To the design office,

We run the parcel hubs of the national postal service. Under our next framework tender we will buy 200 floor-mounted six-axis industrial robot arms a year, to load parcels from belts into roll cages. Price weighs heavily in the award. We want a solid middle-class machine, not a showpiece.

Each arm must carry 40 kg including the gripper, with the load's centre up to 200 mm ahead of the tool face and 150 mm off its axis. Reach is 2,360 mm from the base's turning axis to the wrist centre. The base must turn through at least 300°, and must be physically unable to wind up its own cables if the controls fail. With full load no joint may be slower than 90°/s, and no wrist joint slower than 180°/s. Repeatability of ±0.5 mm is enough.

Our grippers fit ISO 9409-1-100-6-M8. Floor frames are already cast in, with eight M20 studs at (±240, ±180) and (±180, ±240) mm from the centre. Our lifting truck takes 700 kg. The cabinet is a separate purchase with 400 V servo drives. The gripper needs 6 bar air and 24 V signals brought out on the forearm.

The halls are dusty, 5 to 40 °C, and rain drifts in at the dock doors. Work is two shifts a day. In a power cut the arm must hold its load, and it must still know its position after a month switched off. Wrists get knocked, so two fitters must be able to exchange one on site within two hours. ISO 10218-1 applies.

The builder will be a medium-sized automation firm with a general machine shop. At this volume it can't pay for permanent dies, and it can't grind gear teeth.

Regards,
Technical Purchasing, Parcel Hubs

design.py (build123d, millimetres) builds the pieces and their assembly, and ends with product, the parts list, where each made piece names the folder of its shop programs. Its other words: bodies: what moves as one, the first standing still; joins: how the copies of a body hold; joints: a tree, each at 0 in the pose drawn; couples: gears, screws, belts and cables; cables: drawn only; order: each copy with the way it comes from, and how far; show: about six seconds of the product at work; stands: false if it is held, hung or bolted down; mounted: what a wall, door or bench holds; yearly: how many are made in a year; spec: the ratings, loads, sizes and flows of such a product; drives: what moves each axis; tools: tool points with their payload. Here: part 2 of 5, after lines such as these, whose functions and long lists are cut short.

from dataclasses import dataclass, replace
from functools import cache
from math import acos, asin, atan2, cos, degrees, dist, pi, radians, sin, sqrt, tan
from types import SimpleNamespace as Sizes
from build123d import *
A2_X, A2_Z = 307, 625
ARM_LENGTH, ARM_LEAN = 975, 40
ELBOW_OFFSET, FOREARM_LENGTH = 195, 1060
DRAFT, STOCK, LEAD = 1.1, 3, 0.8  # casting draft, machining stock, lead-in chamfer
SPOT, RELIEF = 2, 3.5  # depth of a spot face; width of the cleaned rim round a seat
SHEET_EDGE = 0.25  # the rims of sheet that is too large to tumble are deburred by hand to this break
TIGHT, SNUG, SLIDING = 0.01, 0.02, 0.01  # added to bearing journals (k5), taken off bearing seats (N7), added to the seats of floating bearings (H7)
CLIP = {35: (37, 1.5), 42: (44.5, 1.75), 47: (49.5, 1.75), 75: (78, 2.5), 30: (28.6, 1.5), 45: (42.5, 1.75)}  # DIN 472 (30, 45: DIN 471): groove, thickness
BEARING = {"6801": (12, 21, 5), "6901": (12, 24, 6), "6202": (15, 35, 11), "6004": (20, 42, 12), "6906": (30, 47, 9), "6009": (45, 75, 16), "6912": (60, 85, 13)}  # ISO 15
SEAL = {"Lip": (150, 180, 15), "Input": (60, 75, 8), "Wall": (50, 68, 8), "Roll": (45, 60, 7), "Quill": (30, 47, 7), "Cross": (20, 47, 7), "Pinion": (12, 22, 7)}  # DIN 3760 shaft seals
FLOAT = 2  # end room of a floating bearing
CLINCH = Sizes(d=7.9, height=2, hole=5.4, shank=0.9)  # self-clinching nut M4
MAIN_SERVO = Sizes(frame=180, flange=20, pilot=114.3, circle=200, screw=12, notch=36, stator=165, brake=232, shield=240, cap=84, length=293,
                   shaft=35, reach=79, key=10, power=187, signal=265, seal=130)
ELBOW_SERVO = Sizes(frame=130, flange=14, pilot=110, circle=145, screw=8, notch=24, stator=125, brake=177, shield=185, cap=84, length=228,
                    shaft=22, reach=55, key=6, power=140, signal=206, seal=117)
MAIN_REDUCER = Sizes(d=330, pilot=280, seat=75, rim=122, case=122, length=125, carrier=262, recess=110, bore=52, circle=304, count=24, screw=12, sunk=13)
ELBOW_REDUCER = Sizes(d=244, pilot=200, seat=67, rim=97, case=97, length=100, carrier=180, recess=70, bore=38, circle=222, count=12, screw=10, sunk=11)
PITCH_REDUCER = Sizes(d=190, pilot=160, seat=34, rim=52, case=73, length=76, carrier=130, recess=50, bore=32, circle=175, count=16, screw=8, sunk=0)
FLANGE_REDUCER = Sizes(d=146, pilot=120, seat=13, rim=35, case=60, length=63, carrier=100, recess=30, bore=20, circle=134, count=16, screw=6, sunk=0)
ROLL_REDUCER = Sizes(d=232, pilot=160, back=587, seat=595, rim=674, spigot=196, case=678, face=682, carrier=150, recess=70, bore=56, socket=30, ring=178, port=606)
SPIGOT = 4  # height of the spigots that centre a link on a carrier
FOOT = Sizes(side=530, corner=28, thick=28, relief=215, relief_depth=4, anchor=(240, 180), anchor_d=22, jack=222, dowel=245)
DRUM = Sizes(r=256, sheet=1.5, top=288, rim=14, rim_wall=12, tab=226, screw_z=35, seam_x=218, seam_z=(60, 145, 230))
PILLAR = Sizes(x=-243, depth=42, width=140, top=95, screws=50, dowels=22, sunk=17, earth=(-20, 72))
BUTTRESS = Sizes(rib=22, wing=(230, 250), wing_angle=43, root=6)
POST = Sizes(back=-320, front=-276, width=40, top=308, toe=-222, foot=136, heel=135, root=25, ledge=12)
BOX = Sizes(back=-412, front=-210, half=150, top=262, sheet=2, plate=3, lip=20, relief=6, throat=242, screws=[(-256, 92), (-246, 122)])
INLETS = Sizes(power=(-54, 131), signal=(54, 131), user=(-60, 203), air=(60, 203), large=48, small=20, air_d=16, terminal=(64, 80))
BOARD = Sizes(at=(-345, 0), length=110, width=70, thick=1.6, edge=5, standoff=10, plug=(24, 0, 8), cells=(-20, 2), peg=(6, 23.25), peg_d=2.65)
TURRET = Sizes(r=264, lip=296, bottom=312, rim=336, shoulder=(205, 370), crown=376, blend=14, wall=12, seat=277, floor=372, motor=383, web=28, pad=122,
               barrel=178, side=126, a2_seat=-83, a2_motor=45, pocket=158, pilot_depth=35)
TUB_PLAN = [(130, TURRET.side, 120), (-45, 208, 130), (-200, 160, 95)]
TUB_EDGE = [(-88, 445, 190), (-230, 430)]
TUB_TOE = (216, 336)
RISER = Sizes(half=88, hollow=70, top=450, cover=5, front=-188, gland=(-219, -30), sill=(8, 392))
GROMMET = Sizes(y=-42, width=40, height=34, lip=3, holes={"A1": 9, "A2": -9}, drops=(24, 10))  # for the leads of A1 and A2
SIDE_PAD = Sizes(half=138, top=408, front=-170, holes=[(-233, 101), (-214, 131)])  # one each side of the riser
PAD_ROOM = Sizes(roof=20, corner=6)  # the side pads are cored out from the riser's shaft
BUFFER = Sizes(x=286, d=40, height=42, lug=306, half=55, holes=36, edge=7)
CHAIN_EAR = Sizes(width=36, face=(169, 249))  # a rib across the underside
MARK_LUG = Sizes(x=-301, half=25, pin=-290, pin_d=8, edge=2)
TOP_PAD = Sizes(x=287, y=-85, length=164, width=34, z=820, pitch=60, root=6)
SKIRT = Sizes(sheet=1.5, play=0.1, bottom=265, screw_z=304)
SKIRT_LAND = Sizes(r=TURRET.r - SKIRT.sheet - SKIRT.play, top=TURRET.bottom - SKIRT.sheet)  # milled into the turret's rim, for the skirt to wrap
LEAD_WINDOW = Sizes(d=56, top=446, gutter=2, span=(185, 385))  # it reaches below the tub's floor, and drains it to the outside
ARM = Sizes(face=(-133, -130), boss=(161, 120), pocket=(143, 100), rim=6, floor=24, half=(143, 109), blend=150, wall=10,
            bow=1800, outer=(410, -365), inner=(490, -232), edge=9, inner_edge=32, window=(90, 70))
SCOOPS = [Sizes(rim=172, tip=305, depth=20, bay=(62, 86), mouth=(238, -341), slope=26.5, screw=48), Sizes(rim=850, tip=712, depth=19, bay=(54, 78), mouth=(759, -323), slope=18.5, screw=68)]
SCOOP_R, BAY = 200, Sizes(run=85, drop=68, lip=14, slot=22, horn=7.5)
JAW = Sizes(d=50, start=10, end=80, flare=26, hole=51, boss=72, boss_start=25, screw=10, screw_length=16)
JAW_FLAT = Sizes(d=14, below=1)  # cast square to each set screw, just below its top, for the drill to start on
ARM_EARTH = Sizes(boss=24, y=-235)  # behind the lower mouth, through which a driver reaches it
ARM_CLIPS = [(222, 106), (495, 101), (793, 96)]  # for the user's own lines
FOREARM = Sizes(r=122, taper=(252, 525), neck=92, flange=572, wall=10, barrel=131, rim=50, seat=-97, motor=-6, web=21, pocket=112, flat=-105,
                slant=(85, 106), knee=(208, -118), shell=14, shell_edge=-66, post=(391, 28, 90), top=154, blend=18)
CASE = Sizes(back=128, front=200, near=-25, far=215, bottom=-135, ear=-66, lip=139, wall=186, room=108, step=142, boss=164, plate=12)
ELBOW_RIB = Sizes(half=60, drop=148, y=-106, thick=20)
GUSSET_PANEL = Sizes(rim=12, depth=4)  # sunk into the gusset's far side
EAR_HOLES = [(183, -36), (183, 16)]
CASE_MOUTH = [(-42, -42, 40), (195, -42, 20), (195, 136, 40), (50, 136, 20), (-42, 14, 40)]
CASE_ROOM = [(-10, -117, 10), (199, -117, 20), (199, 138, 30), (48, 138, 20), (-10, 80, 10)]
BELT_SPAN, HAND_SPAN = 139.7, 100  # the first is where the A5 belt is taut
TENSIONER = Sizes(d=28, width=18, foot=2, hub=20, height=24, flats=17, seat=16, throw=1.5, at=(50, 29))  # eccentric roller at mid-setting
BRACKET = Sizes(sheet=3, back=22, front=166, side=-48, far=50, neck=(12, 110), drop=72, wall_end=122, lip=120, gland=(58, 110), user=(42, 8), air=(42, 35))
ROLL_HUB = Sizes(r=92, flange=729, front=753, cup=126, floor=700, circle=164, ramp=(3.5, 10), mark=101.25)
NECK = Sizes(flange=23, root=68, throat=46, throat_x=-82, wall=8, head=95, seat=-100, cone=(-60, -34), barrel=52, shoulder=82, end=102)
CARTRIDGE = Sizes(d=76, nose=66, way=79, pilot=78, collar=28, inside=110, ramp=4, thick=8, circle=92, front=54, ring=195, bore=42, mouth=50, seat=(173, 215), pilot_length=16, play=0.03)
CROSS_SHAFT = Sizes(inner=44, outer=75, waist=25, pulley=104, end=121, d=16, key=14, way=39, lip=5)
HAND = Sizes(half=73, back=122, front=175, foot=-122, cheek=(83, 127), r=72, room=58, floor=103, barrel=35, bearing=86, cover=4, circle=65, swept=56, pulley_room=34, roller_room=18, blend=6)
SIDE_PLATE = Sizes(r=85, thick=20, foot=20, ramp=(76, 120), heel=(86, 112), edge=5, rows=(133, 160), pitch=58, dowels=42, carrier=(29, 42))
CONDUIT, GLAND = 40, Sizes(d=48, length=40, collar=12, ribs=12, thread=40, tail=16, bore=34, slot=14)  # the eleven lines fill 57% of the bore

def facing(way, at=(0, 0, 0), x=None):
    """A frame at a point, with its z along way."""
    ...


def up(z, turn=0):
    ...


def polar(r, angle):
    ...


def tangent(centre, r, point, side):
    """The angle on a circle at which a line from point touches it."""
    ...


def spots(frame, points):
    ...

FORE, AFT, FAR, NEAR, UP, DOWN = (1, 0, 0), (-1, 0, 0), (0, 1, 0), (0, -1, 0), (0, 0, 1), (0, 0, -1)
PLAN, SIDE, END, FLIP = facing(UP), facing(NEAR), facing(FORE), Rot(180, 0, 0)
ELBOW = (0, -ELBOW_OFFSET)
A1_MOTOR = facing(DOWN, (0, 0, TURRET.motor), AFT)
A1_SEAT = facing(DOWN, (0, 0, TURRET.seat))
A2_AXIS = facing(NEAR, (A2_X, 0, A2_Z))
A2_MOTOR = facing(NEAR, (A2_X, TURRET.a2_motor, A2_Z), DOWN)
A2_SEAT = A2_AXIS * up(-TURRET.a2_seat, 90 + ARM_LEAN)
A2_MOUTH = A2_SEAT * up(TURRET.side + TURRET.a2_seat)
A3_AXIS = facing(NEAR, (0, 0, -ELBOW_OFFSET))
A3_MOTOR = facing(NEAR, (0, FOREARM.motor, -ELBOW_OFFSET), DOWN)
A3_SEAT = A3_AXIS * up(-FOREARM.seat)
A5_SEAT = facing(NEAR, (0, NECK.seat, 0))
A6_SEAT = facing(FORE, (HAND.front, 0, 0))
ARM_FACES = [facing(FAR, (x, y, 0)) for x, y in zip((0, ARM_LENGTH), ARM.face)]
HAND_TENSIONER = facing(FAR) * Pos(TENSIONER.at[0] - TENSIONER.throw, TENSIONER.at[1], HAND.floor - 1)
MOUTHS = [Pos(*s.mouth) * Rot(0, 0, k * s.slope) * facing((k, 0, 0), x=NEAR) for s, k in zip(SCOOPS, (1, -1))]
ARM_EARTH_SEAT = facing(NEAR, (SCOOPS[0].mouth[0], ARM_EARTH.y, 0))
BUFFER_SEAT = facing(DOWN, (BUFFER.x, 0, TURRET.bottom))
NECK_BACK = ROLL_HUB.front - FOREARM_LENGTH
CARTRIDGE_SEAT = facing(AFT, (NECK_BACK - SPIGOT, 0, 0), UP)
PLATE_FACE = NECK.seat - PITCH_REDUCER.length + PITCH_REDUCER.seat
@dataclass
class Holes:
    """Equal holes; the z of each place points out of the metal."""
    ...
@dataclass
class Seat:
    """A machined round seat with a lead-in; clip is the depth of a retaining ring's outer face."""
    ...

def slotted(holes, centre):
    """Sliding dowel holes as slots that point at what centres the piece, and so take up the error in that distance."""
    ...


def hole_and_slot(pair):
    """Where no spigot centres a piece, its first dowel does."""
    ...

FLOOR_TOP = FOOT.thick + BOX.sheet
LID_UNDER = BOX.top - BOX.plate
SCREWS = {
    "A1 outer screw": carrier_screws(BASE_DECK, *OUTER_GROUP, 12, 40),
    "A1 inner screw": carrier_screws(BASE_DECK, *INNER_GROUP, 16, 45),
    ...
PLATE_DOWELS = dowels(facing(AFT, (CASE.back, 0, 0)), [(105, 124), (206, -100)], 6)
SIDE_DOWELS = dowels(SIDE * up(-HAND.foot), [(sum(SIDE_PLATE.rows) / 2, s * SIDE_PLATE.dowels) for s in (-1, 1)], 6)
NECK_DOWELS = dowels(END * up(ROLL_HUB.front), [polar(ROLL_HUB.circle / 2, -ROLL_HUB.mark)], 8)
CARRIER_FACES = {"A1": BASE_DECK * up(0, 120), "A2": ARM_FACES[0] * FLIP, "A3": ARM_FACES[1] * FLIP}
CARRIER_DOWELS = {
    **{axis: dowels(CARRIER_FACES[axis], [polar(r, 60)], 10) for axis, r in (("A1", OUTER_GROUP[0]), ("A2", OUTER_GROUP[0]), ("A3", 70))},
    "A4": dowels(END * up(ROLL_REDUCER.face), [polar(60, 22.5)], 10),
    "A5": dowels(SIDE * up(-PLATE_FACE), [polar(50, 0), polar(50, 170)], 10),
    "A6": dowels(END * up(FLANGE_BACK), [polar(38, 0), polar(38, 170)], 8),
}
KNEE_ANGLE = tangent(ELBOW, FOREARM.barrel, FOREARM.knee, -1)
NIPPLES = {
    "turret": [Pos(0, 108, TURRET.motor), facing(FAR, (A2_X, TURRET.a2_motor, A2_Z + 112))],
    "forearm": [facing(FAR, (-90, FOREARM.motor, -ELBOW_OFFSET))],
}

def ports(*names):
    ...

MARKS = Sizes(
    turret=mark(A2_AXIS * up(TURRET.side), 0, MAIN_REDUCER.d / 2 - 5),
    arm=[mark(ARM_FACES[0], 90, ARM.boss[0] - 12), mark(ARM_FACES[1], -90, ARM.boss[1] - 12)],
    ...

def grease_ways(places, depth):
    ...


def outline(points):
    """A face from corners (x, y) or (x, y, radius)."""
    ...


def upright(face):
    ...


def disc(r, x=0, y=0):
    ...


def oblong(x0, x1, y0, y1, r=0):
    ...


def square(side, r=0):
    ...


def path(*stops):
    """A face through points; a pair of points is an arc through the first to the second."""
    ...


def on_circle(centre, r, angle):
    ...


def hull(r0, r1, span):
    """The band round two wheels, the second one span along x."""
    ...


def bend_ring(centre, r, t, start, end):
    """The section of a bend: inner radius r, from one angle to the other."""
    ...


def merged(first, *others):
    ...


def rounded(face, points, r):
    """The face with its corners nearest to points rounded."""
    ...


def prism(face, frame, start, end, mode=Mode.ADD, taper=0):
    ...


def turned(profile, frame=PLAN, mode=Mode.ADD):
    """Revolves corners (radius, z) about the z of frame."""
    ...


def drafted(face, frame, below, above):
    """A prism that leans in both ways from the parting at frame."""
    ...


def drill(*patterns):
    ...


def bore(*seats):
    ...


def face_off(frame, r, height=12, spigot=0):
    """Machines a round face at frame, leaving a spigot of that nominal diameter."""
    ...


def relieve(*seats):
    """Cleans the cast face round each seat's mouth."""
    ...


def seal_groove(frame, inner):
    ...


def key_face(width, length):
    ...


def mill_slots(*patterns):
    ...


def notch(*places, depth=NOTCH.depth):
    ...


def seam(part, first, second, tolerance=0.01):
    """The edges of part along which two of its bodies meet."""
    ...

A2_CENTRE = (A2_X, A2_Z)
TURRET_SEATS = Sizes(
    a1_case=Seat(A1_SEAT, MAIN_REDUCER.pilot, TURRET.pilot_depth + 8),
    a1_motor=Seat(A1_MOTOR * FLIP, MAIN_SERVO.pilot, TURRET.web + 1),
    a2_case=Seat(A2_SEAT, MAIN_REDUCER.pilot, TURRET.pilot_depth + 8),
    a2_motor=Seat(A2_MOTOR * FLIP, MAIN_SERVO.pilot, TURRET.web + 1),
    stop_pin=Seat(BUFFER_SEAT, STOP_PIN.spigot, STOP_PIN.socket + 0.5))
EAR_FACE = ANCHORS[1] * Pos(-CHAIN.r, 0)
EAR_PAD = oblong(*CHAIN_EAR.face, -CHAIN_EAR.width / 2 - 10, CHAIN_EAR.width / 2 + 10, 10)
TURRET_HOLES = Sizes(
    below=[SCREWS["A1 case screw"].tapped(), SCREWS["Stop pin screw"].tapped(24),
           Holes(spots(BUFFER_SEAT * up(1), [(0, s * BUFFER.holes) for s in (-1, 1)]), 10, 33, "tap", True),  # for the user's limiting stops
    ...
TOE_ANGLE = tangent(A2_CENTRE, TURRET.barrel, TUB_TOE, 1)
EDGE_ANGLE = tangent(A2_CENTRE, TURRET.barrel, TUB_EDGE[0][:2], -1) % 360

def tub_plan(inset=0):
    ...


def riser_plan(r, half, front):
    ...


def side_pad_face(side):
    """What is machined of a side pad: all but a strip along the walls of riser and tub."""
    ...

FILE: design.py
def tub_blend():
    """The fillet between the tub's walls and the dome; it starts a little inside both."""
    sunk, (x, z) = 0.3, TURRET.shoulder
    far = 2 * TURRET.r - x
    half = [(TURRET.r, TURRET.side, 30), *TUB_PLAN]
    plan = outline([*half, *[(u, -v, r) for u, v, r in half[::-1]]])
    with BuildPart() as wall:
        prism(upright(Face(plan.outer_wire().offset_2d(-sunk))), PLAN, TURRET.lip, TURRET.floor + 30)
    with BuildPart() as dome:
        turned([(0, TURRET.seat), (far, TURRET.seat), (far, 2 * TURRET.rim - z - sunk), (x, z - sunk, 40), (0, TURRET.crown - sunk)])
    with BuildPart() as blend:
        add([wall.part, dome.part])
        fillet(seam(blend.part, wall.part, dome.part), TURRET.blend)
        prism(disc(TURRET.r - 16) & oblong(-TURRET.r, TUB_TOE[0] - 6, -TURRET.r, TURRET.r), PLAN, TURRET.rim - 5, TURRET.floor + 25, Mode.INTERSECT)
    return blend.part


@cache
def turret_outside():
    r, lip = TURRET.r, SKIRT_LAND.r
    knee, tail = TUB_EDGE
    side = path(TUB_TOE, on_circle(A2_CENTRE, TURRET.barrel, TOE_ANGLE), (on_circle(A2_CENTRE, TURRET.barrel, 45), on_circle(A2_CENTRE, TURRET.barrel, EDGE_ANGLE)),
                knee[:2], tail, (tail[0], TUB_TOE[1]))
    with BuildPart() as tub:
        add(drafted(rounded(side, [knee[:2]], knee[2]), SIDE, r, r))
        prism(tub_plan(), PLAN, TURRET.lip, 2 * A2_Z, Mode.INTERSECT)
        flanks = [f for f in tub.faces() if abs(abs(f.center().Y) - TURRET.side) < 0.01]
        fillet([e for f in flanks for e in f.edges() if e.geom_type != GeomType.LINE and e.length > TURRET.barrel], 4)
    with BuildPart() as dome:
        turned([(0, TURRET.seat - STOCK), (lip, TURRET.seat - STOCK), (lip, TURRET.lip - 1), (r, TURRET.lip + 1), (r, TURRET.rim, 16), (*TURRET.shoulder, 40), (0, TURRET.crown)])
    with BuildPart() as riser:
        add(drafted(oblong(-r - 10, RISER.front + 20, TURRET.rim - 12, RISER.top + STOCK + 1), SIDE, RISER.half + 1, RISER.half + 1))
        prism(riser_plan(r - 1, RISER.half, RISER.front + 6), PLAN, TURRET.lip, 2 * RISER.top, Mode.INTERSECT)
    with BuildPart() as pads:
        add(drafted(oblong(-r - 10, SIDE_PAD.front, TURRET.rim - 10, SIDE_PAD.top + STOCK + 1), SIDE, SIDE_PAD.half + 1, SIDE_PAD.half + 1))
        prism(riser_plan(r - 2, SIDE_PAD.half, SIDE_PAD.front - 6), PLAN, TURRET.lip, RISER.top, Mode.INTERSECT)
    lug = outline([(r - 30, TURRET.bottom - 1), (BUFFER.lug, TURRET.bottom - 1), (BUFFER.lug, TURRET.rim, 14), (r + 3, TURRET.rim + 7, 8), (r + 3, TURRET.floor + 15), (r - 30, TURRET.floor + 5)])
    mark = outline([(10 - r, TURRET.bottom + 3), (MARK_LUG.x, TURRET.bottom + 3), (MARK_LUG.x, TURRET.rim, 3), (10 - r, TURRET.rim + 9)])
    with BuildPart() as lugs:
        add([drafted(lug, SIDE, BUFFER.half, BUFFER.half), drafted(mark, SIDE, MARK_LUG.half, MARK_LUG.half)])
        for half, radius in ((BUFFER.half, BUFFER.edge), (MARK_LUG.half, MARK_LUG.edge)):
            ends = lugs.edges().filter_by(lambda e: abs(abs(e.center().Y) - half) < 0.01 and e.center().Z > TURRET.bottom + 5 and abs(e.center().X) > r)
            fillet(ends, radius)
    with BuildPart() as pad:
        prism(key_face(TOP_PAD.width, TOP_PAD.length), Pos(TOP_PAD.x, TOP_PAD.y), A2_Z + 125, TOP_PAD.z + STOCK)
    with BuildPart() as turret:
        add([tub.part, pad.part])
        fillet(seam(turret.part, tub.part, pad.part), TOP_PAD.root)
        add([dome.part, tub_blend()])
        add([riser.part, pads.part, lugs.part])
    return turret.part


@cache
def turret_cores():
    """The tub, the underside with the A1 chamber, and the barrel's two pockets."""
    t, pilot, hole = TURRET, MAIN_REDUCER.pilot / 2, MAIN_SERVO.pilot / 2 - STOCK
    slope = on_circle(A2_CENTRE, t.barrel - t.wall, TOE_ANGLE)
    toe = (slope[0] - (slope[1] - t.floor) / tan(radians(TOE_ANGLE + 90)), t.floor)
    lip = on_circle(A2_CENTRE, t.barrel + 45, EDGE_ANGLE + 8)
    with BuildPart() as tub:
        add(drafted(outline([(RISER.front - 30, t.floor - 2), (toe[0] - 2, t.floor - 2), slope, A2_CENTRE, lip, (-100, 510), (RISER.front - 30, 500)]), SIDE, t.r, t.r))
        prism(tub_plan(t.wall), PLAN, t.floor, 2 * A2_Z, Mode.INTERSECT)
        prism(disc(t.barrel - 4), A2_AXIS, -t.r, t.r, Mode.SUBTRACT)
        turned([(0, t.floor), (t.pad + 6, t.floor), (t.pad, t.motor + STOCK), (0, t.motor + STOCK)], mode=Mode.SUBTRACT)
        (sill, sill_top), front = RISER.sill, RISER.front
        shaft_side = outline([(-t.r, t.rim - 10), (front - sill, t.rim - 10), (front - sill, sill_top, 3), (front + 20, sill_top), (front + 20, 495), (-t.r, 495)])
        add(Solid.extrude(SIDE * up(-t.r) * shaft_side, (0, -2 * t.r, 0)) & Solid.extrude(riser_plan(t.r - t.wall, RISER.hollow, front + 12), (0, 0, A2_Z)))
        room = riser_plan(t.r - t.wall - 3, SIDE_PAD.half - t.wall, front - t.wall - 1)
        prism(room.fillet_2d(PAD_ROOM.corner, room.vertices()), PLAN, t.rim - 12, SIDE_PAD.top - PAD_ROOM.roof)
        w = LEAD_WINDOW
        prism(path((w.d / 2, t.floor - w.gutter), (w.d / 2, w.top - w.d / 2), ((0, w.top), (-w.d / 2, w.top - w.d / 2)), (-w.d / 2, t.floor - w.gutter)), END, *w.span)
    web, roof = t.motor - t.web, t.floor - t.wall - 1
    with BuildPart() as under:
        ring_top, seat = t.seat + t.pilot_depth, t.seat - STOCK
        turned([(0, seat - 45), (t.r, seat - 25), (t.r, t.lip - 2), (t.r - 2, t.lip), (t.r - t.wall - 1, t.lip), (t.r - t.wall - 1, t.rim - 6, 8), (t.shoulder[0] - 3, roof - 1, 20), (pilot + 17, roof, 8),
                (pilot + 17, ring_top + 14, 8), (pilot + 28, ring_top + 2, 6), (pilot + 28, seat), (pilot - STOCK, seat), (pilot - STOCK, ring_top), (pilot + 4, ring_top + 7),
                (pilot + 4, web, 4), (hole, web), (hole, t.motor + 2 * STOCK), (0, t.motor + 2 * STOCK)])
        prism(oblong(pilot + 10, t.r - t.wall + 2, -CHAIN_EAR.width / 2, CHAIN_EAR.width / 2), EAR_FACE, EAR_FACE.position.Z - t.floor, STOCK, Mode.SUBTRACT)
    with BuildPart() as barrel:
        seat, pad, mouth = STOCK - t.a2_seat, -t.a2_motor - STOCK, MAIN_REDUCER.d / 2 - 1
        ring_end, web = -t.a2_seat - t.pilot_depth, t.web - t.a2_motor
        turned([(0, t.side + 60), (mouth, t.side + 30), (mouth, seat), (pilot - STOCK, seat), (pilot - STOCK, ring_end), (pilot + 20, ring_end - 22, 10), (pilot + 20, web, 12), (hole, web),
                (hole, pad), (t.pad, pad), (t.pad + 6, pad + 9), (t.pocket - 2, pad + 9, 10), (t.pocket + 1, 5 - t.side, 6), (t.pocket + 7, -t.side - 1), (t.pocket + 7, -t.side - 30), (0, -t.side - 60)], A2_AXIS)
    return tub.part, under.part, barrel.part


def make_turret():
    with BuildPart() as turret:
        add(turret_outside())
        for core in turret_cores():
            add(core, mode=Mode.SUBTRACT)
        face_off(A1_SEAT, MAIN_REDUCER.d / 2 + 10)
        prism(disc(TURRET.r + STOCK) - disc(SKIRT_LAND.r), PLAN, TURRET.seat, SKIRT_LAND.top, Mode.SUBTRACT)
        prism(EAR_PAD, EAR_FACE, 0, STOCK + 1, Mode.SUBTRACT)
        mouth = MAIN_REDUCER.d / 2 + 2
        face_off(A2_SEAT, mouth, TURRET.side)
        turned([(0, -LEAD - 1), (mouth - 1, -LEAD - 1), (mouth + LEAD + 2, 2), (0, 2)], A2_MOUTH, Mode.SUBTRACT)
        notch(MARKS.turret)
        face_off(BUFFER_SEAT, BUFFER.d / 2 + 1)
        for motor in (A1_MOTOR, A2_MOTOR):
            face_off(motor * FLIP, TURRET.pad + 6)
            seal_groove(motor * FLIP, MAIN_SERVO.seal)
        prism(oblong(-TURRET.r - 10, RISER.front + 20, -RISER.half - 5, RISER.half + 5), PLAN, RISER.top, RISER.top + 10, Mode.SUBTRACT)
        face_off(Pos(TOP_PAD.x, TOP_PAD.y, TOP_PAD.z), TOP_PAD.length)
        for side in (-1, 1):
            prism(side_pad_face(side), up(SIDE_PAD.top), 0, STOCK + 1, Mode.SUBTRACT)
        bore(*vars(TURRET_SEATS).values())
        drill(*TURRET_HOLES.below, *TURRET_HOLES.above, *TURRET_HOLES.near, *TURRET_HOLES.far, TURRET_HOLES.rim, TURRET_HOLES.chain, TURRET_HOLES.front)
    return turret.part


# ================================================================ upper arm
def arm_half(x):
    return ARM.half[0] + (ARM.half[1] - ARM.half[0]) * x / ARM_LENGTH


def arm_skin(x, z=0):
    """The y of the bowed outer face."""
    return ARM.outer[1] + ARM.bow - sqrt(ARM.bow ** 2 - (x - ARM.outer[0]) ** 2 - z * z)


JAWS = [mouth * Pos(-0.45 * (JAW.hole - JAW.d), 0) for mouth in MOUTHS]  # each lies against the far side of its hole
JAW_SCREWS = [jaw * facing(FORE, (JAW.d / 2 + JAW.screw_length, 0, s.screw)) for jaw, s in zip(JAWS, SCOOPS)]
JAW_FLATS = [p * up(-JAW_FLAT.below) for p in JAW_SCREWS]
ARM_SLOTS = [slotted(CARRIER_DOWELS[axis][1], CARRIER_FACES[axis]) for axis in ("A2", "A3")]
ARM_HOLES = Sizes(
    jaws=Holes(JAW_FLATS, JAW.screw, JAW.screw_length, "tap", True),
    earth=SCREWS["Arm earth screw"].tapped(),
    carriers=[SCREWS[n].cleared(SPOT) for n in ("A2 outer screw", "A2 inner screw", "A3 outer screw", "A3 inner screw")],
    outlets=grease_ways(ports("A2 outlet", "A3 outlet"), ARM.floor),
    clips=Holes([facing(NEAR, (x, arm_skin(x, z) - 1, s * z)) for x, z in ARM_CLIPS for s in (-1, 1)], 8, 15, "tap"))


def arm_bowed(face, wall, inner_edge):
    """The outline between the arm's two bowed faces."""
    reach, r = ARM.boss[0] + 10, ARM.bow + wall
    crown = reach * tan(radians(DRAFT))
    with BuildPart() as body:
        prism(face, SIDE, -ARM.face[1] - 100, -ARM.outer[1] + 20)
        turned([(0, -reach), (r + crown, -reach), (r, 0), (r + crown, reach), (0, reach)], Pos(ARM.inner[0], ARM.inner[1] + ARM.bow) * Rot(0, 0, 90), Mode.SUBTRACT)
        inner = body.faces().filter_by(GeomType.CONE)
        fillet([e for f in inner for e in f.edges() if abs((e @ 0.5).Z) > 1 and abs((e @ 0 - e @ 1).X) > 1], inner_edge)
        add(arm_ball(-wall), mode=Mode.INTERSECT)
    return body.part


@cache
def arm_outside():
    beam = outline([(0, -ARM.half[0]), (ARM_LENGTH, -ARM.half[1]), (ARM_LENGTH, ARM.half[1]), (0, ARM.half[0])])
    side = merged(beam, disc(ARM.boss[0]), disc(ARM.boss[1], ARM_LENGTH))
    side = side.fillet_2d(ARM.blend, [v for v in side.vertices() if abs(v.Y) > 1])
    with BuildPart() as arm:
        add(arm_bowed(side, 0, ARM.inner_edge))
        fillet(arm.faces().filter_by(GeomType.SPHERE).edges(), ARM.edge)
        for face, r, unit in zip(ARM_FACES, ARM.boss, (MAIN_REDUCER, ELBOW_REDUCER)):
            x, y = face.position.X, face.position.Y
            for radius, height in ((r - 0.5, 0), (unit.recess / 2 + STOCK, SPIGOT)):
                stock = drafted(oblong(x - r - 10, x + r + 10, y - 75, y + height + STOCK + 2), PLAN, r + 1, r + 1)
                add(stock & Solid.make_cylinder(radius, 90, Plane(face * up(-70))))
    return arm.part


def scoop_axis(s):
    """The axis of a trough, from over its rim toward its tip."""
    a, b = Vector(s.rim, arm_skin(s.rim) + s.depth), Vector(s.tip, arm_skin(s.tip))
    way = (b - a).normalized()
    out = Vector(way.Y, -way.X) * (1 if way.X > 0 else -1)
    return facing(way, a + out * SCOOP_R, out)


def scoop(s, grown=0):
    """The trough that leads a conduit into the arm."""
    return Solid.make_cylinder(SCOOP_R + grown, abs(s.tip - s.rim) + 145, Plane(scoop_axis(s) * up(-60)))


def bay(s, grown=0):
    """What lies over the floor of a bay, which falls from the trough's rounded lip into the pocket."""
    r, half = SCOOP_R + grown, s.bay[1] + ARM.wall + 1
    with BuildPart() as cut:
        turned([(0, 30 + grown), (r - 3, 30 + grown), (r + 0.5, grown, BAY.lip), (r + BAY.drop, grown - BAY.run), (0, grown - BAY.run)], scoop_axis(s))
        prism(square(3 * ARM_LENGTH), PLAN, -half, half, Mode.INTERSECT)
    return cut.part


def arm_ball(grown=0):
    """All that lies behind the bowed outer face."""
    return Solid.make_sphere(ARM.bow + grown, Plane((ARM.outer[0], ARM.outer[1] + ARM.bow), x_dir=FAR, z_dir=UP))


def arm_pocket(x, face, r, s):
    """The pocket over a reducer's screws and the bay that joins it to its trough, with their rounded rim."""
    (neck, half), middle = s.bay, s.rim + (BAY.slot / 2 if x > s.rim else -BAY.slot / 2)
    plan = merged(Pos(x, 0) * Rot(0, 0, 90) * disc(r), Pos(middle, 0) * Rot(0, 0, 90) * key_face(BAY.slot, 2 * half), oblong(*sorted((x, middle)), -neck, neck))
    plan = plan.fillet_2d(BAY.horn, [v for v in plan.vertices() if abs(abs(v.Y) - neck) < 0.01])
    floor, top = ARM.floor - face.position.Y, 60 - arm_skin(x)
    with BuildPart() as pocket:
        prism(disc(r + 2 * BAY.slot + 20, x), SIDE, floor + 20, top)
        add(arm_ball(0.3), mode=Mode.SUBTRACT)
        prism(plan, SIDE, floor + 13, top - 1)
        fillet(pocket.faces().filter_by(GeomType.SPHERE)[0].inner_wires()[0].edges(), ARM.rim)
        with BuildPart(mode=Mode.SUBTRACT):
            prism(oblong(*sorted((x + (s.rim - x) / 2, s.rim + (s.rim - x) / 10)), -half - 10, half + 10), SIDE, floor, -arm_skin(s.rim) - 2)
            add(bay(s), mode=Mode.SUBTRACT)
            prism(disc(r, x), SIDE, 0, top, Mode.SUBTRACT)
        turned([(0, ARM.floor), (r, ARM.floor, 13), (r, ARM.floor + 20), (0, ARM.floor + 20)], face * FLIP * up(0, 90))
    return pocket.part


@cache
def arm_core():
    """Both pockets, the troughs and the hollow between them."""
    centres, w = (0, ARM_LENGTH), ARM.wall
    with BuildPart() as core:
        ends = (ARM.boss[0] - 60, ARM_LENGTH - ARM.boss[1] + 40)
        add(arm_bowed(outline([(x, s * (arm_half(x) - w)) for x, s in ((ends[0], -1), (ends[1], -1), (ends[1], 1), (ends[0], 1))]), w, ARM.inner_edge - w))
        for x, r, s in zip(centres, ARM.boss, SCOOPS):
            add([scoop(s, w), bay(s, w)], mode=Mode.SUBTRACT)
            prism(disc(r - 6, x), SIDE, 0, 500, Mode.SUBTRACT)
        for mouth in MOUTHS:
            cylinder(JAW.boss, JAW.boss_start, JAW.end, mouth, Mode.SUBTRACT)
            prism(oblong(0, JAW.boss, -JAW.d / 3, JAW.d / 3), mouth, JAW.boss_start, JAW.end, Mode.SUBTRACT)
        cylinder(ARM_EARTH.boss, -2 * w, 0, ARM_EARTH_SEAT, Mode.SUBTRACT)
        for x, face, r, s, window, mouth in zip(centres, ARM_FACES, ARM.pocket, SCOOPS, ARM.window, MOUTHS):
            add(arm_pocket(x, face, r, s))
            inward = 1 if s.tip > s.rim else -1
            y = (ARM.inner[1] + arm_skin(s.rim)) / 2 + 38  # the core's way from pocket to hollow
            prism(oblong(y - 22, y + 22, -window / 2, window / 2, 18), END, x + inward * (r - 30), s.rim + inward * 30)
            with BuildPart(mode=Mode.PRIVATE) as trough:
                block = outline([(s.rim - inward * 10, arm_skin(s.rim) - 30), (s.tip + inward * 50, arm_skin(s.tip) - 30), (s.tip + inward * 50, -200), (s.rim - inward * 10, -200)])
                prism(block, PLAN, -110, 110)
                add(scoop(s), mode=Mode.INTERSECT)
            add(trough.part)
            cylinder(JAW.hole, -JAW.d, JAW.end + 1, mouth)
        for flat in JAW_FLATS:
            cylinder(JAW_FLAT.d, 0, JAW_FLAT.d + 6, flat)
    return core.part


def make_upper_arm():
    with BuildPart() as arm:
        add(arm_outside())
        add(arm_core(), mode=Mode.SUBTRACT)
        for face, r, unit in zip(ARM_FACES, ARM.boss, (MAIN_REDUCER, ELBOW_REDUCER)):
            face_off(face, r + 5, spigot=unit.recess)
        notch(*MARKS.arm)
        drill(*ARM_HOLES.carriers, ARM_HOLES.outlets, ARM_HOLES.clips, ARM_HOLES.jaws, ARM_HOLES.earth)
        mill_slots(*ARM_SLOTS)
    return arm.part


# ================================================================ forearm
ROLL_BEARING_X = CASE.wall - BEARING["6009"][2]
ROLL_CORE = BEARING["6009"][1] - 2 * STOCK, SEAL["Wall"][1] - 2 * STOCK
FOREARM_SEATS = Sizes(
    a3_case=Seat(A3_SEAT, ELBOW_REDUCER.pilot, 38),
    a3_motor=Seat(A3_MOTOR * FLIP, ELBOW_SERVO.pilot, FOREARM.web + 1),
    bearing=Seat(facing(AFT, (CASE.boss, 0, 0)), BEARING["6009"][1] - SNUG, CASE.wall - CASE.boss, ROLL_BEARING_X - CASE.boss - CLIP[75][1]),
    seal=Seat(facing(AFT, (CASE.wall, 0, 0)), SEAL["Wall"][1], SEAL["Wall"][2] + 1),
    a4_case=Seat(END * up(ROLL_REDUCER.seat), ROLL_REDUCER.pilot, ROLL_REDUCER.seat - ROLL_REDUCER.back + 2))
FOREARM_HOLES = Sizes(
    near=[SCREWS["A3 case screw"].tapped()],
    far=[SCREWS["A3 motor screw"].tapped(), grease_ways(NIPPLES["forearm"], FOREARM.web + 4),
         Holes(spots(facing(FAR, (0, CASE.far, 0)), [(x, z) for x in (143, 184) for z in (-88, -10, 66)]), 6, 8, "tap")],
    back=[replace(SCREWS["Plate screw"], seats=SCREWS["Plate screw"].seats[3:]).tapped(),
          replace(SCREWS["Plate screw"], seats=SCREWS["Plate screw"].seats[:3]).tapped(CASE.lip - CASE.back), PLATE_DOWELS[0]],
    front=[SCREWS["A4 case screw"].cleared()],
    top=[SCREWS["Bracket screw"].tapped(), grease_ways(ports("oil filler"), 18),
         Holes(spots(up(FOREARM.top), [(FOREARM.post[0], y) for y in (-28, 28)]), 8, 14, "tap"), Holes(spots(up(FOREARM.top + 2), EAR_HOLES), 6, 10, "tap")],
    drain=grease_ways(ports("oil drain"), 14))
SLANT_ANGLE = tangent(ELBOW, FOREARM.barrel, FOREARM.slant, 1)


def on_slant(z):
    x0, z0 = on_circle(ELBOW, FOREARM.barrel, SLANT_ANGLE)
    return x0 + (FOREARM.slant[0] - x0) * (z - z0) / (FOREARM.slant[1] - z0), z


def tube_blend(body, keep):
    """The fillet between the forearm's tube and a body that stands on it, where keep lets it show; it starts a little inside both."""
    with BuildPart() as tube:
        cylinder(2 * FOREARM.r - 0.6, 0, FOREARM.taper[0], END * Rot(0, 0, 180))
    with BuildPart() as blend:
        add([tube.part, body])
        fillet([e for e in seam(blend.part, tube.part, body) if e.center().X > CASE.back], FOREARM.blend)
        prism(keep, END, CASE.lip, FOREARM.taper[0] - 20, Mode.INTERSECT)
    return blend.part


def post_plan():
    _, thick, width = FOREARM.post
    lean = width / 2 * tan(radians(DRAFT + 0.5))
    side = [(thick / 2 - lean, -width / 2, 12), (thick / 2, 0, 200), (thick / 2 - lean, width / 2, 12)]
    return outline([*side, *[(-u, -v, r) for u, v, r in side]])

@cache
def forearm_outside():
    f, front, high = FOREARM, ROLL_REDUCER.seat + STOCK, FOREARM.r + 8
    with BuildPart() as tube:
        turned([(0, -60), (f.r, -60), (f.r, f.taper[0], 300), (f.neck, f.taper[1], 200), (f.neck, f.flange - STOCK - 4, 3), (ROLL_REDUCER.d / 2, f.flange - STOCK + 1), (ROLL_REDUCER.d / 2, front - 1),
                (ROLL_REDUCER.pilot / 2 - 10, front + 3), (0, front + 3)], END * Rot(0, 0, 180))
        add(drafted(outline([on_slant(-high), (front + 20, -high), (front + 20, high), on_slant(high)]), SIDE, high, high), mode=Mode.INTERSECT)
    cheek = path(on_slant(0), on_circle(ELBOW, f.barrel, SLANT_ANGLE), (on_circle(ELBOW, f.barrel, 240), on_circle(ELBOW, f.barrel, 30)), (f.barrel - 10, 0))
    with BuildPart() as gusset:
        add(drafted(outline([on_circle(ELBOW, f.barrel - 1, KNEE_ANGLE), (*f.knee, 50), (f.knee[0], 0), (f.slant[0], 0), ELBOW]), SIDE, f.rim, f.r))
        for side, r in ((0, 20), (-1, 8)):
            fillet([e for e in gusset.faces().sort_by(Axis.Y)[side].edges() if e.center().X > f.barrel + 20], r)
    with BuildPart() as case:
        add(drafted(oblong(CASE.back - 10, CASE.front + 2, CASE.bottom - 1, f.top + 2, 5), SIDE, CASE.far, -CASE.near))
        fillet(case.faces().sort_by(Axis.Y)[-1].edges(), 4)
    with BuildPart() as post:
        prism(post_plan(), Pos(f.post[0], 0), 60, f.top + STOCK)
    with BuildPart() as ear:
        add(drafted(oblong(CASE.front - 30, CASE.front + 2, 60, f.top + 2), SIDE, 5, -CASE.ear))
        fillet([e for e in ear.edges() if e.length > 80 and abs(e.center().Y) > 20], 12)
    with BuildPart() as wall:  # just inside the fronts of ear and gear case
        prism(oblong(CASE.front - 28, CASE.front - 1, CASE.ear + 1, CASE.far, 12), PLAN, -2 * f.r, 2 * f.r)
    with BuildPart() as knee:  # just inside the gusset
        toe, x = on_circle(ELBOW, f.barrel - 4, KNEE_ANGLE), f.knee[0] - 3
        prism(outline([toe, (x, f.knee[1], 50), (x, 0), (toe[0], 0)]), SIDE, GUSSET_PANEL.depth + 1 - f.rim, f.r - 4)
        for side, r in ((0, 20), (-1, 8)):
            fillet([e for e in knee.faces().sort_by(Axis.Y)[side].edges() if e.center().X > f.barrel + 20 and e.center().Z < -1], r)
    near, low, far = CASE.near + 1, CASE.bottom + 4, f.r + f.blend + 2
    blends = [tube_blend(wall.part, outline([(10 - f.r, 0), (near, 0), (near, low), (far, low), (far, far), (10 - f.r, far)])),
              tube_blend(knee.part, oblong(-f.r, f.r, -far - 10, -20))]
    with BuildPart() as forearm:
        add([tube.part, post.part])
        fillet(seam(forearm.part, tube.part, post.part), 8)
        add([drafted(cheek, SIDE, f.rim, f.r), gusset.part])
        toe = on_circle(ELBOW, f.barrel - GUSSET_PANEL.rim, KNEE_ANGLE)
        under = CASE.bottom - 4
        panel = outline([toe, (toe[0] - (under - toe[1]) * tan(radians(KNEE_ANGLE)), under, 4), (ELBOW[0], under)])
        prism(panel, SIDE, -f.rim, GUSSET_PANEL.depth - f.rim, Mode.SUBTRACT, taper=10)
        add([case.part, ear.part])
        for blend in blends:
            add(blend)
        prism(oblong(-ELBOW_RIB.half, ELBOW_RIB.half, ELBOW[1] - ELBOW_RIB.drop, ELBOW[1] - f.pocket + 2, 3), SIDE * up(-ELBOW_RIB.y), -ELBOW_RIB.thick / 2, ELBOW_RIB.thick / 2, taper=DRAFT)
    return forearm.part


@cache
def forearm_cores():
    """The room of the wrist motors, the gear case with the cone's hollow, and the elbow's pockets."""
    f, inner, pad = FOREARM, FOREARM.r - FOREARM.shell, CASE.back - STOCK
    lip = on_circle(ELBOW, f.barrel + 50, SLANT_ANGLE - 12)
    with BuildPart() as motors:
        edge = sqrt(inner ** 2 - f.shell_edge ** 2)
        prism(path((-inner, -ELBOW_OFFSET), (-inner, 0), (polar(inner, 150), (f.shell_edge, edge)), (f.shell_edge, 200), (CASE.far + 12, 200), (CASE.far + 12, -ELBOW_OFFSET)), END, -200, CASE.back + STOCK)
        low = CASE.bottom - 8
        add(drafted(outline([ELBOW, (f.barrel - 40, low), (CASE.back + 10, low), (CASE.back + 10, f.top + 20), (40, f.top + 20), (lip[0], 20), lip]), SIDE, CASE.far + 20, f.r), mode=Mode.INTERSECT)
        with BuildPart(mode=Mode.PRIVATE) as barrel:
            prism(disc(f.barrel - 4), A3_AXIS, -f.rim - 2, f.r)
            prism(disc(f.barrel + 1), A3_AXIS, -f.seat - f.wall, f.r)
            prism(oblong(-f.barrel, f.barrel, f.flat, 0), SIDE, -2 * f.rim, -f.motor + 4, Mode.SUBTRACT)
        add(barrel.part, mode=Mode.SUBTRACT)
        frame = [(-57, -61, 10), (59, -61, 10), (59, low - 10), (CASE.far + 2, low - 10), (CASE.far + 2, f.top + 6), (CASE.near - 4, f.top + 6), (CASE.near - 4, 100), (-57, 58, 10)]
        prism(outline(frame), END, pad, CASE.lip, Mode.SUBTRACT)
    with BuildPart() as hollow:
        prism(merged(disc(CASE.room), outline(CASE_ROOM)), END, CASE.lip, CASE.wall + 2)
        prism(outline([(CASE.lip, 0), (CASE.wall + 2, 0), (CASE.wall + 2, -126, 10), (CASE.lip, -200, 6)]), SIDE, f.wall + 2 - f.rim, inner)
        turned([(0, CASE.boss - SPOT), (50, CASE.boss - SPOT), (52, CASE.wall + 2), (0, CASE.wall + 2)], END, Mode.SUBTRACT)
        prism(outline(CASE_MOUTH), END, pad - 10, CASE.lip + 1)
        (wide, hole), front = (d / 2 for d in ROLL_CORE), ROLL_REDUCER.seat
        turned([(0, CASE.lip), (wide, CASE.lip), (wide, CASE.wall - STOCK), (hole, CASE.wall - STOCK), (hole, CASE.front - 1), (f.r - f.wall, CASE.front - 1, 8), (f.r - f.wall, f.taper[0]), (f.neck - f.wall, f.taper[1]),
                (ROLL_REDUCER.pilot / 2 - STOCK, f.flange), (ROLL_REDUCER.pilot / 2 - STOCK, front + 50), (0, front + 65)], END)
    with BuildPart() as pockets:
        seat, pilot, hole, pad, web = STOCK - f.seat, ELBOW_REDUCER.pilot / 2, ELBOW_SERVO.pilot / 2 - STOCK, -f.motor - STOCK, f.web - f.motor
        turned([(0, f.r + 50), (pilot + 20, f.r + 25), (pilot + 20, seat), (pilot - STOCK, seat), (pilot - STOCK, seat - 33), (pilot + 12, seat - 48, 8), (pilot + 12, web, 8), (hole, web),
                (hole, pad), (f.pocket - 12, pad), (f.pocket - 8, pad + 5), (f.pocket, pad + 5, 4), (f.pocket + 2, -f.rim - 25), (0, -f.rim - 50)], A3_AXIS)
        prism(oblong(-f.barrel, f.barrel, f.flat - f.wall, 0), SIDE, -3 * f.rim, web - 1, Mode.SUBTRACT)
    return motors.part, hollow.part, pockets.part


def make_forearm():
    f = FOREARM
    with BuildPart() as forearm:
        add(forearm_outside())
        for core in forearm_cores():
            add(core, mode=Mode.SUBTRACT)
        face_off(A3_SEAT, ELBOW_REDUCER.d / 2 + 2, 40)
        prism(square(ELBOW_SERVO.frame + 6, 9), A3_MOTOR * FLIP, 0, 4, Mode.SUBTRACT)
        seal_groove(A3_MOTOR * FLIP, ELBOW_SERVO.seal)
        prism(outline([(-62, -64), (56, -64), (56, CASE.bottom - 5), (CASE.far + 5, CASE.bottom - 5), (CASE.far + 5, f.top + 10), (-35, f.top + 10), (-35, 100), (-62, 60)]), END, CASE.back - STOCK - 1, CASE.back, Mode.SUBTRACT)
        relieve(FOREARM_SEATS.bearing)
        face_off(FOREARM_SEATS.a4_case.place, f.r)
        prism(disc(f.r) - disc(f.neck + 8), END, f.flange - 6, f.flange, Mode.SUBTRACT)
        prism(oblong(CASE.back - 20, CASE.front - 32, CASE.near - 20, BRACKET.neck[0] + 2, 6), PLAN, CASE.step, f.top + 10, Mode.SUBTRACT)
        face_off(Pos(f.post[0], 0, f.top), f.post[2] * 0.6)
        face_off(*ports("oil filler"), 9)
        face_off(NIPPLES["forearm"][0], 9, 4)
        notch(MARKS.forearm)
        bore(*vars(FOREARM_SEATS).values())
        drill(*FOREARM_HOLES.near, *FOREARM_HOLES.far, *FOREARM_HOLES.back, *FOREARM_HOLES.front, *FOREARM_HOLES.top, FOREARM_HOLES.drain)
    return forearm.part


# ================================================================ wrist
def cross_seats(x, mouth):
    """The bores for a cross shaft's seal, and for its two bearings and their retaining ring."""
    (_, d, width), (_, seal, depth) = BEARING["6004"], SEAL["Cross"]
    floor = mouth - depth
    return dict(seal=Seat(facing(FAR, (x, mouth, 0)), seal, depth),
                bearings=Seat(facing(FAR, (x, floor, 0)), d - SNUG, floor - CROSS_SHAFT.inner, floor - CROSS_SHAFT.outer - width - CLIP[d][1]))


def gear_way(x):
    """The bore under a cross shaft's bearings, which its mitre gear passes."""
    prism(disc(CROSS_SHAFT.way / 2), facing(FAR, (x, 0, 0)), CROSS_SHAFT.inner - CROSS_SHAFT.lip - 1, CROSS_SHAFT.inner, Mode.SUBTRACT)


CROSS_CORE = BEARING["6004"][1] - 2 * STOCK
THROAT_CORE = CARTRIDGE.d - 4
NECK_SEATS = Sizes(a5_case=Seat(A5_SEAT, PITCH_REDUCER.pilot, PITCH_REDUCER.seat + 2), **cross_seats(0, NECK.end), cartridge=Seat(CARTRIDGE_SEAT, CARTRIDGE.pilot, 40))
NECK_HOLES = Sizes(back=SCREWS["Neck screw"].cleared(), near=SCREWS["A5 case screw"].tapped(), inlet=grease_ways(ports("A5 inlet"), NECK.wall + 1),
                   outlet=grease_ways(ports("A5 outlet"), NECK.head - PITCH_REDUCER.pilot / 2 + STOCK + 1), cartridge=SCREWS["Cartridge screw"].tapped())
NECK_SLOT = slotted(NECK_DOWELS[1].moved(Pos(-FOREARM_LENGTH, 0, 0)), END)
TRUNNION = BEARING["6912"][0]


@cache
def neck_outside():
    n, front = NECK, NECK_BACK + NECK.flange
    with BuildPart() as tube:
        back, spigot = NECK_BACK - STOCK, ROLL_HUB.cup / 2 + STOCK
        turned([(0, back - SPIGOT - 2), (spigot - 1, back - SPIGOT), (spigot + 1, back - 3), (ROLL_HUB.r, back + 1), (ROLL_HUB.r, front + 1), (n.root, front + STOCK + 3, 3), (n.throat, n.throat_x, 200), (n.throat, -10), (0, -10)], END)
    with BuildPart() as head:
        turned([(0, n.seat - 16), (n.head, n.seat - 2), (n.head, n.cone[0], 10), (n.barrel, n.cone[1], 10), (n.barrel, n.shoulder + 2), (TRUNNION / 2 + STOCK + 3, n.shoulder + 8),
                (TRUNNION / 2 + STOCK, n.end + 2), (0, n.end + 8)], facing(FAR))
    with BuildPart() as neck:
        add([tube.part, head.part])
        fillet(seam(neck.part, tube.part, head.part), 5)
    return neck.part


@cache
def neck_core():
    n, hole, lip = NECK, THROAT_CORE / 2, CROSS_SHAFT.inner - CROSS_SHAFT.lip
    with BuildPart() as core:
        front, back = (-x for x in CARTRIDGE.seat)  # the taper behind this land leads the cartridge's O-ring in
        turned([(0, NECK_BACK - 60), (hole, NECK_BACK - 48), (hole, NECK_BACK + 20), (n.root - n.wall - 4, NECK_BACK + 30, 6), (n.root - n.wall - 4, NECK_BACK + 50),
                (hole, back + 6), (hole, front - 6), (hole + 12, front + 6, 6), (CARTRIDGE.way / 2, n.throat_x), (CARTRIDGE.way / 2, -28), (hole - 6, -10), (0, -10)], END)
        pilot, small = PITCH_REDUCER.pilot / 2 - STOCK, CROSS_CORE / 2
        turned([(0, n.seat - 60), (pilot, n.seat - 45), (pilot, n.cone[0] - 4), (n.barrel - 6, n.cone[1] - 8, 6), (n.barrel - n.wall, lip, 8), (small, lip),
                (small, n.end + 30), (0, n.end + 36)], facing(FAR))
    return core.part


def make_wrist_housing():
    n = NECK
    with BuildPart() as neck:
        add(neck_outside())
        add(neck_core(), mode=Mode.SUBTRACT)
        face_off(facing(AFT, (NECK_BACK, 0, 0)), ROLL_HUB.r + 5, 20, ROLL_HUB.cup)
        prism(disc(ROLL_HUB.r + 5) - disc(n.root + 7), END, NECK_BACK + n.flange, NECK_BACK + n.flange + 8, Mode.SUBTRACT)
        face_off(A5_SEAT, n.head + 5, 20)
        r = (TRUNNION + TIGHT) / 2
        turned([(0, n.end), (r - LEAD, n.end), (r, n.end - LEAD), (r, HAND.bearing), (r + 3, HAND.bearing), (r + 3, n.shoulder), (n.barrel + 3, n.shoulder), (n.barrel + 3, n.end + 12), (0, n.end + 12)],
               facing(FAR), Mode.SUBTRACT)
        prism(disc(CARTRIDGE.d / 2), facing(AFT), *CARTRIDGE.seat, Mode.SUBTRACT)
        bore(*vars(NECK_SEATS).values())
        gear_way(0)
        notch(MARKS.wrist)
        drill(*vars(NECK_HOLES).values())
        mill_slots(NECK_SLOT)
    return neck.part


# ================================================================ hand
HAND_SEATS = Sizes(
    a6_case=Seat(A6_SEAT, FLANGE_REDUCER.pilot, FLANGE_REDUCER.seat + 10),
    **cross_seats(HAND_SPAN, HAND.floor - 1),
    bearing=Seat(facing(NEAR, (0, HAND.bearing - 1, 0)), BEARING["6912"][1] + SLIDING, BEARING["6912"][2] + FLOAT))  # the A5 reducer alone locates the hand
HAND_HOLES = Sizes(front=SCREWS["A6 case screw"].tapped(), far=SCREWS["Cover screw"].tapped(), near=[SCREWS["Side plate screw"].tapped(), SIDE_DOWELS[0]],
                   tensioner=SCREWS["Hand tensioner screw"].tapped(), grease=grease_ways(ports("A6 inlet", "A6 outlet"), 16))


@cache
def hand_outside():
    h = HAND
    with BuildPart() as cheek:
        add(drafted(oblong(-h.r - 5, HAND_SPAN + h.r + 5, h.cheek[0], h.cheek[1] + STOCK + 1), PLAN, h.r + 1, h.r + 1))
        prism(hull(h.r, h.r, HAND_SPAN), SIDE, -h.cheek[1] - 10, -h.cheek[0] + 10, Mode.INTERSECT)
        fillet([e for e in cheek.edges() if e.bounding_box().max.Y < h.cheek[0] + 3 and abs((e @ 0.5).Z) > 1], 3)
    with BuildPart() as bar:
        add(drafted(oblong(h.back, h.front + STOCK + 1, h.foot - STOCK - 1, h.half + 5), PLAN, h.half + 1, h.half + 1))
        prism(path((h.foot - 10, -h.half), (0, -h.half), ((h.half, 0), (0, h.half)), (h.foot - 10, h.half)), END, 0, 2 * h.front, Mode.INTERSECT)
        fillet([e for e in bar.edges() if e.bounding_box().max.X < h.back + 3 and abs((e @ 0.5).Z) > 1 and e.center().Y > h.foot], 4)
    with BuildPart() as tunnel:  # round the second cross shaft
        centre, r = (HAND_SPAN, 0), h.r - h.blend - 4
        (back, back_low), (front, front_low) = ([on_circle(centre, radius, s * a) for s in (1, -1)] for radius, a in ((h.barrel, 118), (r, 62)))
        plan = path(back, (on_circle(centre, h.barrel, 180), back_low), front_low, (on_circle(centre, r, 0), front))
        prism(plan.fillet_2d(12, plan.vertices()), SIDE, -h.cheek[0] - 8, 50)
        add(drafted(outline([(40, -26), (h.back - 20, -30, 20), (h.back + 10, -40, 10), (h.front, -40), (h.front, 100), (40, 100)]), PLAN, h.half, h.half), mode=Mode.INTERSECT)
        fillet([e for e in tunnel.edges() if e.bounding_box().max.Y < 0 and e.bounding_box().size.Z > 0.5], h.blend)
    with BuildPart() as hand:
        add([cheek.part, tunnel.part])
        fillet(seam(hand.part, cheek.part, tunnel.part), h.blend)
        add(bar.part)
    return hand.part


@cache
def hand_core():
    h = HAND
    with BuildPart() as core:
        pilot, room = FLANGE_REDUCER.pilot / 2 - STOCK, h.barrel - 10
        turned([(0, h.front + 55), (pilot, h.front + 42), (pilot, h.back + 12, 8), (room + 4, h.back + 12, 6), (room - 2, HAND_SPAN + 4), (0, HAND_SPAN + 4)], END)
        prism(oblong(h.back + 12, h.front - 20, 9 - h.half + 5, h.half - 14, 8), SIDE, 0, -h.foot - 30)
        small, lip = CROSS_CORE / 2, CROSS_SHAFT.inner - CROSS_SHAFT.lip
        turned([(0, -24), (room, -20, 12), (room, lip, 4), (small, lip), (small, h.floor + 5), (0, h.floor + 5)], facing(FAR, (HAND_SPAN, 0, 0)))
        belt = drafted(oblong(-h.r, HAND_SPAN + h.r, h.floor - 10, h.cheek[1] + 35), PLAN, h.r, h.r)
        add(belt & Solid.extrude(SIDE * up(-h.floor) * hull(h.room, h.room, HAND_SPAN), (0, 80, 0)))
        prism(disc(TENSIONER.hub / 2 + TENSIONER.throw), HAND_TENSIONER, 0, STOCK - 0.5, Mode.SUBTRACT)
        bore_r = BEARING["6912"][1] / 2 - STOCK
        turned([(0, h.cheek[0] - 25), (bore_r, h.cheek[0] - 16), (bore_r, h.floor + 5), (0, h.floor + 5)], facing(FAR))
    return core.part


def make_hand():
    h = HAND
    with BuildPart() as hand:
        add(hand_outside())
        add(hand_core(), mode=Mode.SUBTRACT)
        face_off(A6_SEAT, 2 * h.front)
        face_off(facing(FAR, (0, h.cheek[1], 0)), 2 * h.front)
        face_off(SIDE * up(-h.foot), 2 * h.front)
        face_off(HAND_SEATS.bearing.place, h.swept, STOCK + 1)
        face_off(HAND_SEATS.seal.place, h.pulley_room, STOCK + 1)
        face_off(HAND_TENSIONER, HAND.roller_room, STOCK)
        bore(*vars(HAND_SEATS).values())
        gear_way(HAND_SPAN)
        notch(MARKS.hand)
        drill(HAND_HOLES.front, HAND_HOLES.far, *HAND_HOLES.near, HAND_HOLES.tensioner, HAND_HOLES.grease)
    return hand.part


SIDE_PLATE_SLOTS = Sizes(carrier=slotted(CARRIER_DOWELS["A5"][1], SIDE), foot=hole_and_slot(SIDE_DOWELS[1])[1])  # the foot's slot is as deep as its dowel, whose hole goes on through
SIDE_PLATE_HOLES = Sizes(outer=[SCREWS["A5 carrier screw"].cleared(SIDE_PLATE.thick - 9), SCREWS["Side plate screw"].cleared(SIDE_PLATE.foot - 11)],
                         inner=replace(SIDE_DOWELS[1], depth=SIDE_PLATE.foot, through=True))
SIDE_PLATE_FACE, SIDE_PARTING = facing(FAR, (0, PLATE_FACE, 0)), PLATE_FACE + SPIGOT + SPOT


@cache
def side_plate_outside():
    p, h = SIDE_PLATE, HAND
    waist = sqrt(p.r ** 2 - h.half ** 2)
    face = path((waist, h.half), ((-p.r, 0), (waist, -h.half)), (h.front, -h.half), (h.front, h.half))
    face = rounded(rounded(face, [(waist, s * h.half) for s in (-1, 1)], 40), [(h.front, s * h.half) for s in (-1, 1)], 7)
    crown, foot, inner = PLATE_FACE - p.thick, h.foot - p.foot, SIDE_PARTING
    with BuildPart() as plate:
        add(drafted(face, SIDE * up(-SIDE_PARTING), 40, 40))
        prism(outline([(-2 * p.r, crown), (p.ramp[0], crown, 40), (p.ramp[1], foot, 20), (2 * h.front, foot), (2 * h.front, h.foot + STOCK), (p.heel[1] + 6, h.foot + STOCK, 6),
                       (p.heel[1] - 10, h.foot - 8, 10), (p.heel[0], inner, 6), (-2 * p.r, inner)]), PLAN, -2 * p.r, 2 * p.r, Mode.INTERSECT)
        outer = plate.faces().filter_by(lambda f: f.normal_at().Y < -0.5)
        fillet([e for f in outer for e in f.edges() if sum(e in g.edges() for g in outer) == 1], p.edge)
    return plate.part


def make_side_plate():
    with BuildPart() as plate:
        add(side_plate_outside())
        face_off(SIDE_PLATE_FACE, SIDE_PLATE.r + 1, spigot=PITCH_REDUCER.recess)
        face_off(facing(FAR, (0, HAND.foot, 0)), 2 * HAND.front)
        drill(*SIDE_PLATE_HOLES.outer, SIDE_PLATE_HOLES.inner)
        mill_slots(SIDE_PLATE_SLOTS.carrier, SIDE_PLATE_SLOTS.foot)
    return plate.part


# ================================================================ sheet metal
def plain(screws, d=None):
    """The screws' clearance holes in sheet."""
    holes = screws.cleared()
    return replace(holes, places=[p * up(0.5) for p in holes.places], depth=holes.depth + 1.5, d=d or holes.d) if not holes.cone else holes


DRUM_KNEE = DRUM.r + 2 * DRUM.sheet
DRUM_ANGLE = 180 - degrees(asin((BOX.half + 2 * DRUM.sheet) / DRUM_KNEE))


def make_drum():
    t, centre = DRUM.sheet, polar(DRUM_KNEE, DRUM_ANGLE)
    tab = merged(bend_ring(centre, t, t, DRUM_ANGLE - 180, -90), oblong(-DRUM.tab, centre[0], BOX.half, BOX.half + t))
    with BuildPart() as drum:
        prism(bend_ring((0, 0), DRUM.r, t, -DRUM_ANGLE, DRUM_ANGLE), PLAN, FOOT.thick, DRUM.top)
        chamfer(drum.edges().filter_by(GeomType.CIRCLE), SHEET_EDGE)
        for face in (tab, upright(tab.mirror(Plane.XZ))):
            prism(face, PLAN, FOOT.thick, LID_UNDER)
        drill(plain(SCREWS["Drum screw"]), plain(SCREWS["Seam screw"]))
    return drum.part


SKIRT_GAP = 0.2  # degrees open on each side of the seam


def make_skirt():
    with BuildPart() as skirt:
        prism(bend_ring((0, 0), TURRET.r - SKIRT.sheet, SKIRT.sheet, SKIRT_GAP, 360 - SKIRT_GAP), PLAN, SKIRT.bottom, TURRET.bottom - SKIRT.sheet)
        chamfer(skirt.edges().filter_by(GeomType.CIRCLE), SHEET_EDGE)
        drill(plain(SCREWS["Skirt screw"]))
    return skirt.part


PANEL_INSIDE = BOX.back + BOX.plate
TRAY_BACK = PANEL_INSIDE + 2 * BOX.sheet
STANDOFF_HOLE = 4.2
TRAY_STANDOFFS = Holes([s * up(BOX.sheet - BOARD.standoff - BOARD.thick) for s in SCREWS["Board screw"].seats], STANDOFF_HOLE, BOX.sheet, through=True)
TRAY_NUTS = Holes([p for n in ("Lid screw", "Panel screw", "Seam screw") for p in SCREWS[n].tapped().places], CLINCH.hole, BOX.sheet, through=True)


def tray_notch(half):
    """What is cut from the box's floor to clear the base's rim and pillar; it runs out through the bends to half."""
    gap = BUTTRESS.root + 2
    pillar = oblong(PILLAR.x - PILLAR.depth / 2 - gap, 0, -PILLAR.width / 2 - gap, PILLAR.width / 2 + gap)
    return merged(disc(DRUM.r + 2.5), pillar, oblong(BOX.front - 2 * BOX.sheet, 0, -half, half))


def make_box():
    t, h, lip = BOX.sheet, BOX.half, BOX.half - BOX.lip
    outer = outline([(-h, FOOT.thick, 2 * t), (h, FOOT.thick, 2 * t), (h, LID_UNDER, 2 * t), (-h, LID_UNDER, 2 * t)])
    section = outer - oblong(t - h, h - t, FLOOR_TOP, LID_UNDER - t, t) - oblong(-lip, lip, LID_UNDER - 2 * t, BOX.top)
    flange = merged(bend_ring((TRAY_BACK, h - 2 * t), t, t, 90, 180), oblong(PANEL_INSIDE, PANEL_INSIDE + t, lip, h - 2 * t))
    with BuildPart() as box:
        prism(section.faces()[0], END, TRAY_BACK, BOX.front)
        for face in (flange, upright(flange.mirror(Plane.XZ))):
            prism(face, PLAN, FOOT.thick + BOX.relief, LID_UNDER - BOX.relief)
        prism(tray_notch(h + 1), PLAN, 0, FOOT.thick + BOX.relief, Mode.SUBTRACT)
        drill(plain(SCREWS["Box screw"]), TRAY_NUTS, TRAY_STANDOFFS)
    return box.part


def lid_face():
    face = oblong(PANEL_INSIDE, BOX.front, -BOX.half, BOX.half) - disc(BOX.throat)
    return (face - oblong(POST.back - 1, BOX.front, -POST.width / 2 - 1, POST.width / 2 + 1, 2)).faces()[0]  # it slides off past the post, from under the turret; the post's ledge fills the slot


def make_box_lid():
    with BuildPart() as lid:
        prism(lid_face(), PLAN, LID_UNDER, BOX.top)
        drill(SCREWS["Lid screw"].cleared())
    return lid.part


INLET_HOLES = [(INLETS.power, INLETS.large), (INLETS.signal, INLETS.large), (INLETS.user, INLETS.small), (INLETS.air, INLETS.air_d)]


def panel_face():
    return oblong(-BOX.half, BOX.half, FOOT.thick, BOX.top, 2) - [disc(d / 2 + 0.25, *at) for at, d in INLET_HOLES]


def make_connector_panel():
    with BuildPart() as panel:
        prism(panel_face().faces()[0], END, BOX.back, PANEL_INSIDE)
        drill(SCREWS["Panel screw"].cleared(), SCREWS["Terminal screw"].tapped(BOX.plate))
    return panel.part


def gland_hole(at, angle):
    """A gland's hole, open toward an edge: the finished harness is laid in from the side, and the two-part gland closes round it."""
    return Pos(*at) * Rot(0, 0, angle) * merged(disc(GLAND.thread / 2 + 0.25), oblong(0, GLAND.d, -GLAND.slot / 2, GLAND.slot / 2))


def riser_cover_face():
    face = riser_plan(TURRET.r - 1, RISER.half - 1, RISER.front + 6)
    return (face.fillet_2d(6, face.vertices()) - gland_hole(RISER.gland, 0)).faces()[0]


def make_riser_cover():
    with BuildPart() as cover:
        prism(riser_cover_face(), PLAN, RISER.top, RISER.top + RISER.cover)
        drill(SCREWS["Riser screw"].cleared())
    return cover.part


def grommet_face(lip=0):
    y, low, half = GROMMET.y, RISER.top - GROMMET.height - lip, GROMMET.width / 2 + lip
    return outline([(y - half, RISER.top), (y - half, low, 5 + lip), (y + half, low, 5 + lip), (y + half, RISER.top)])
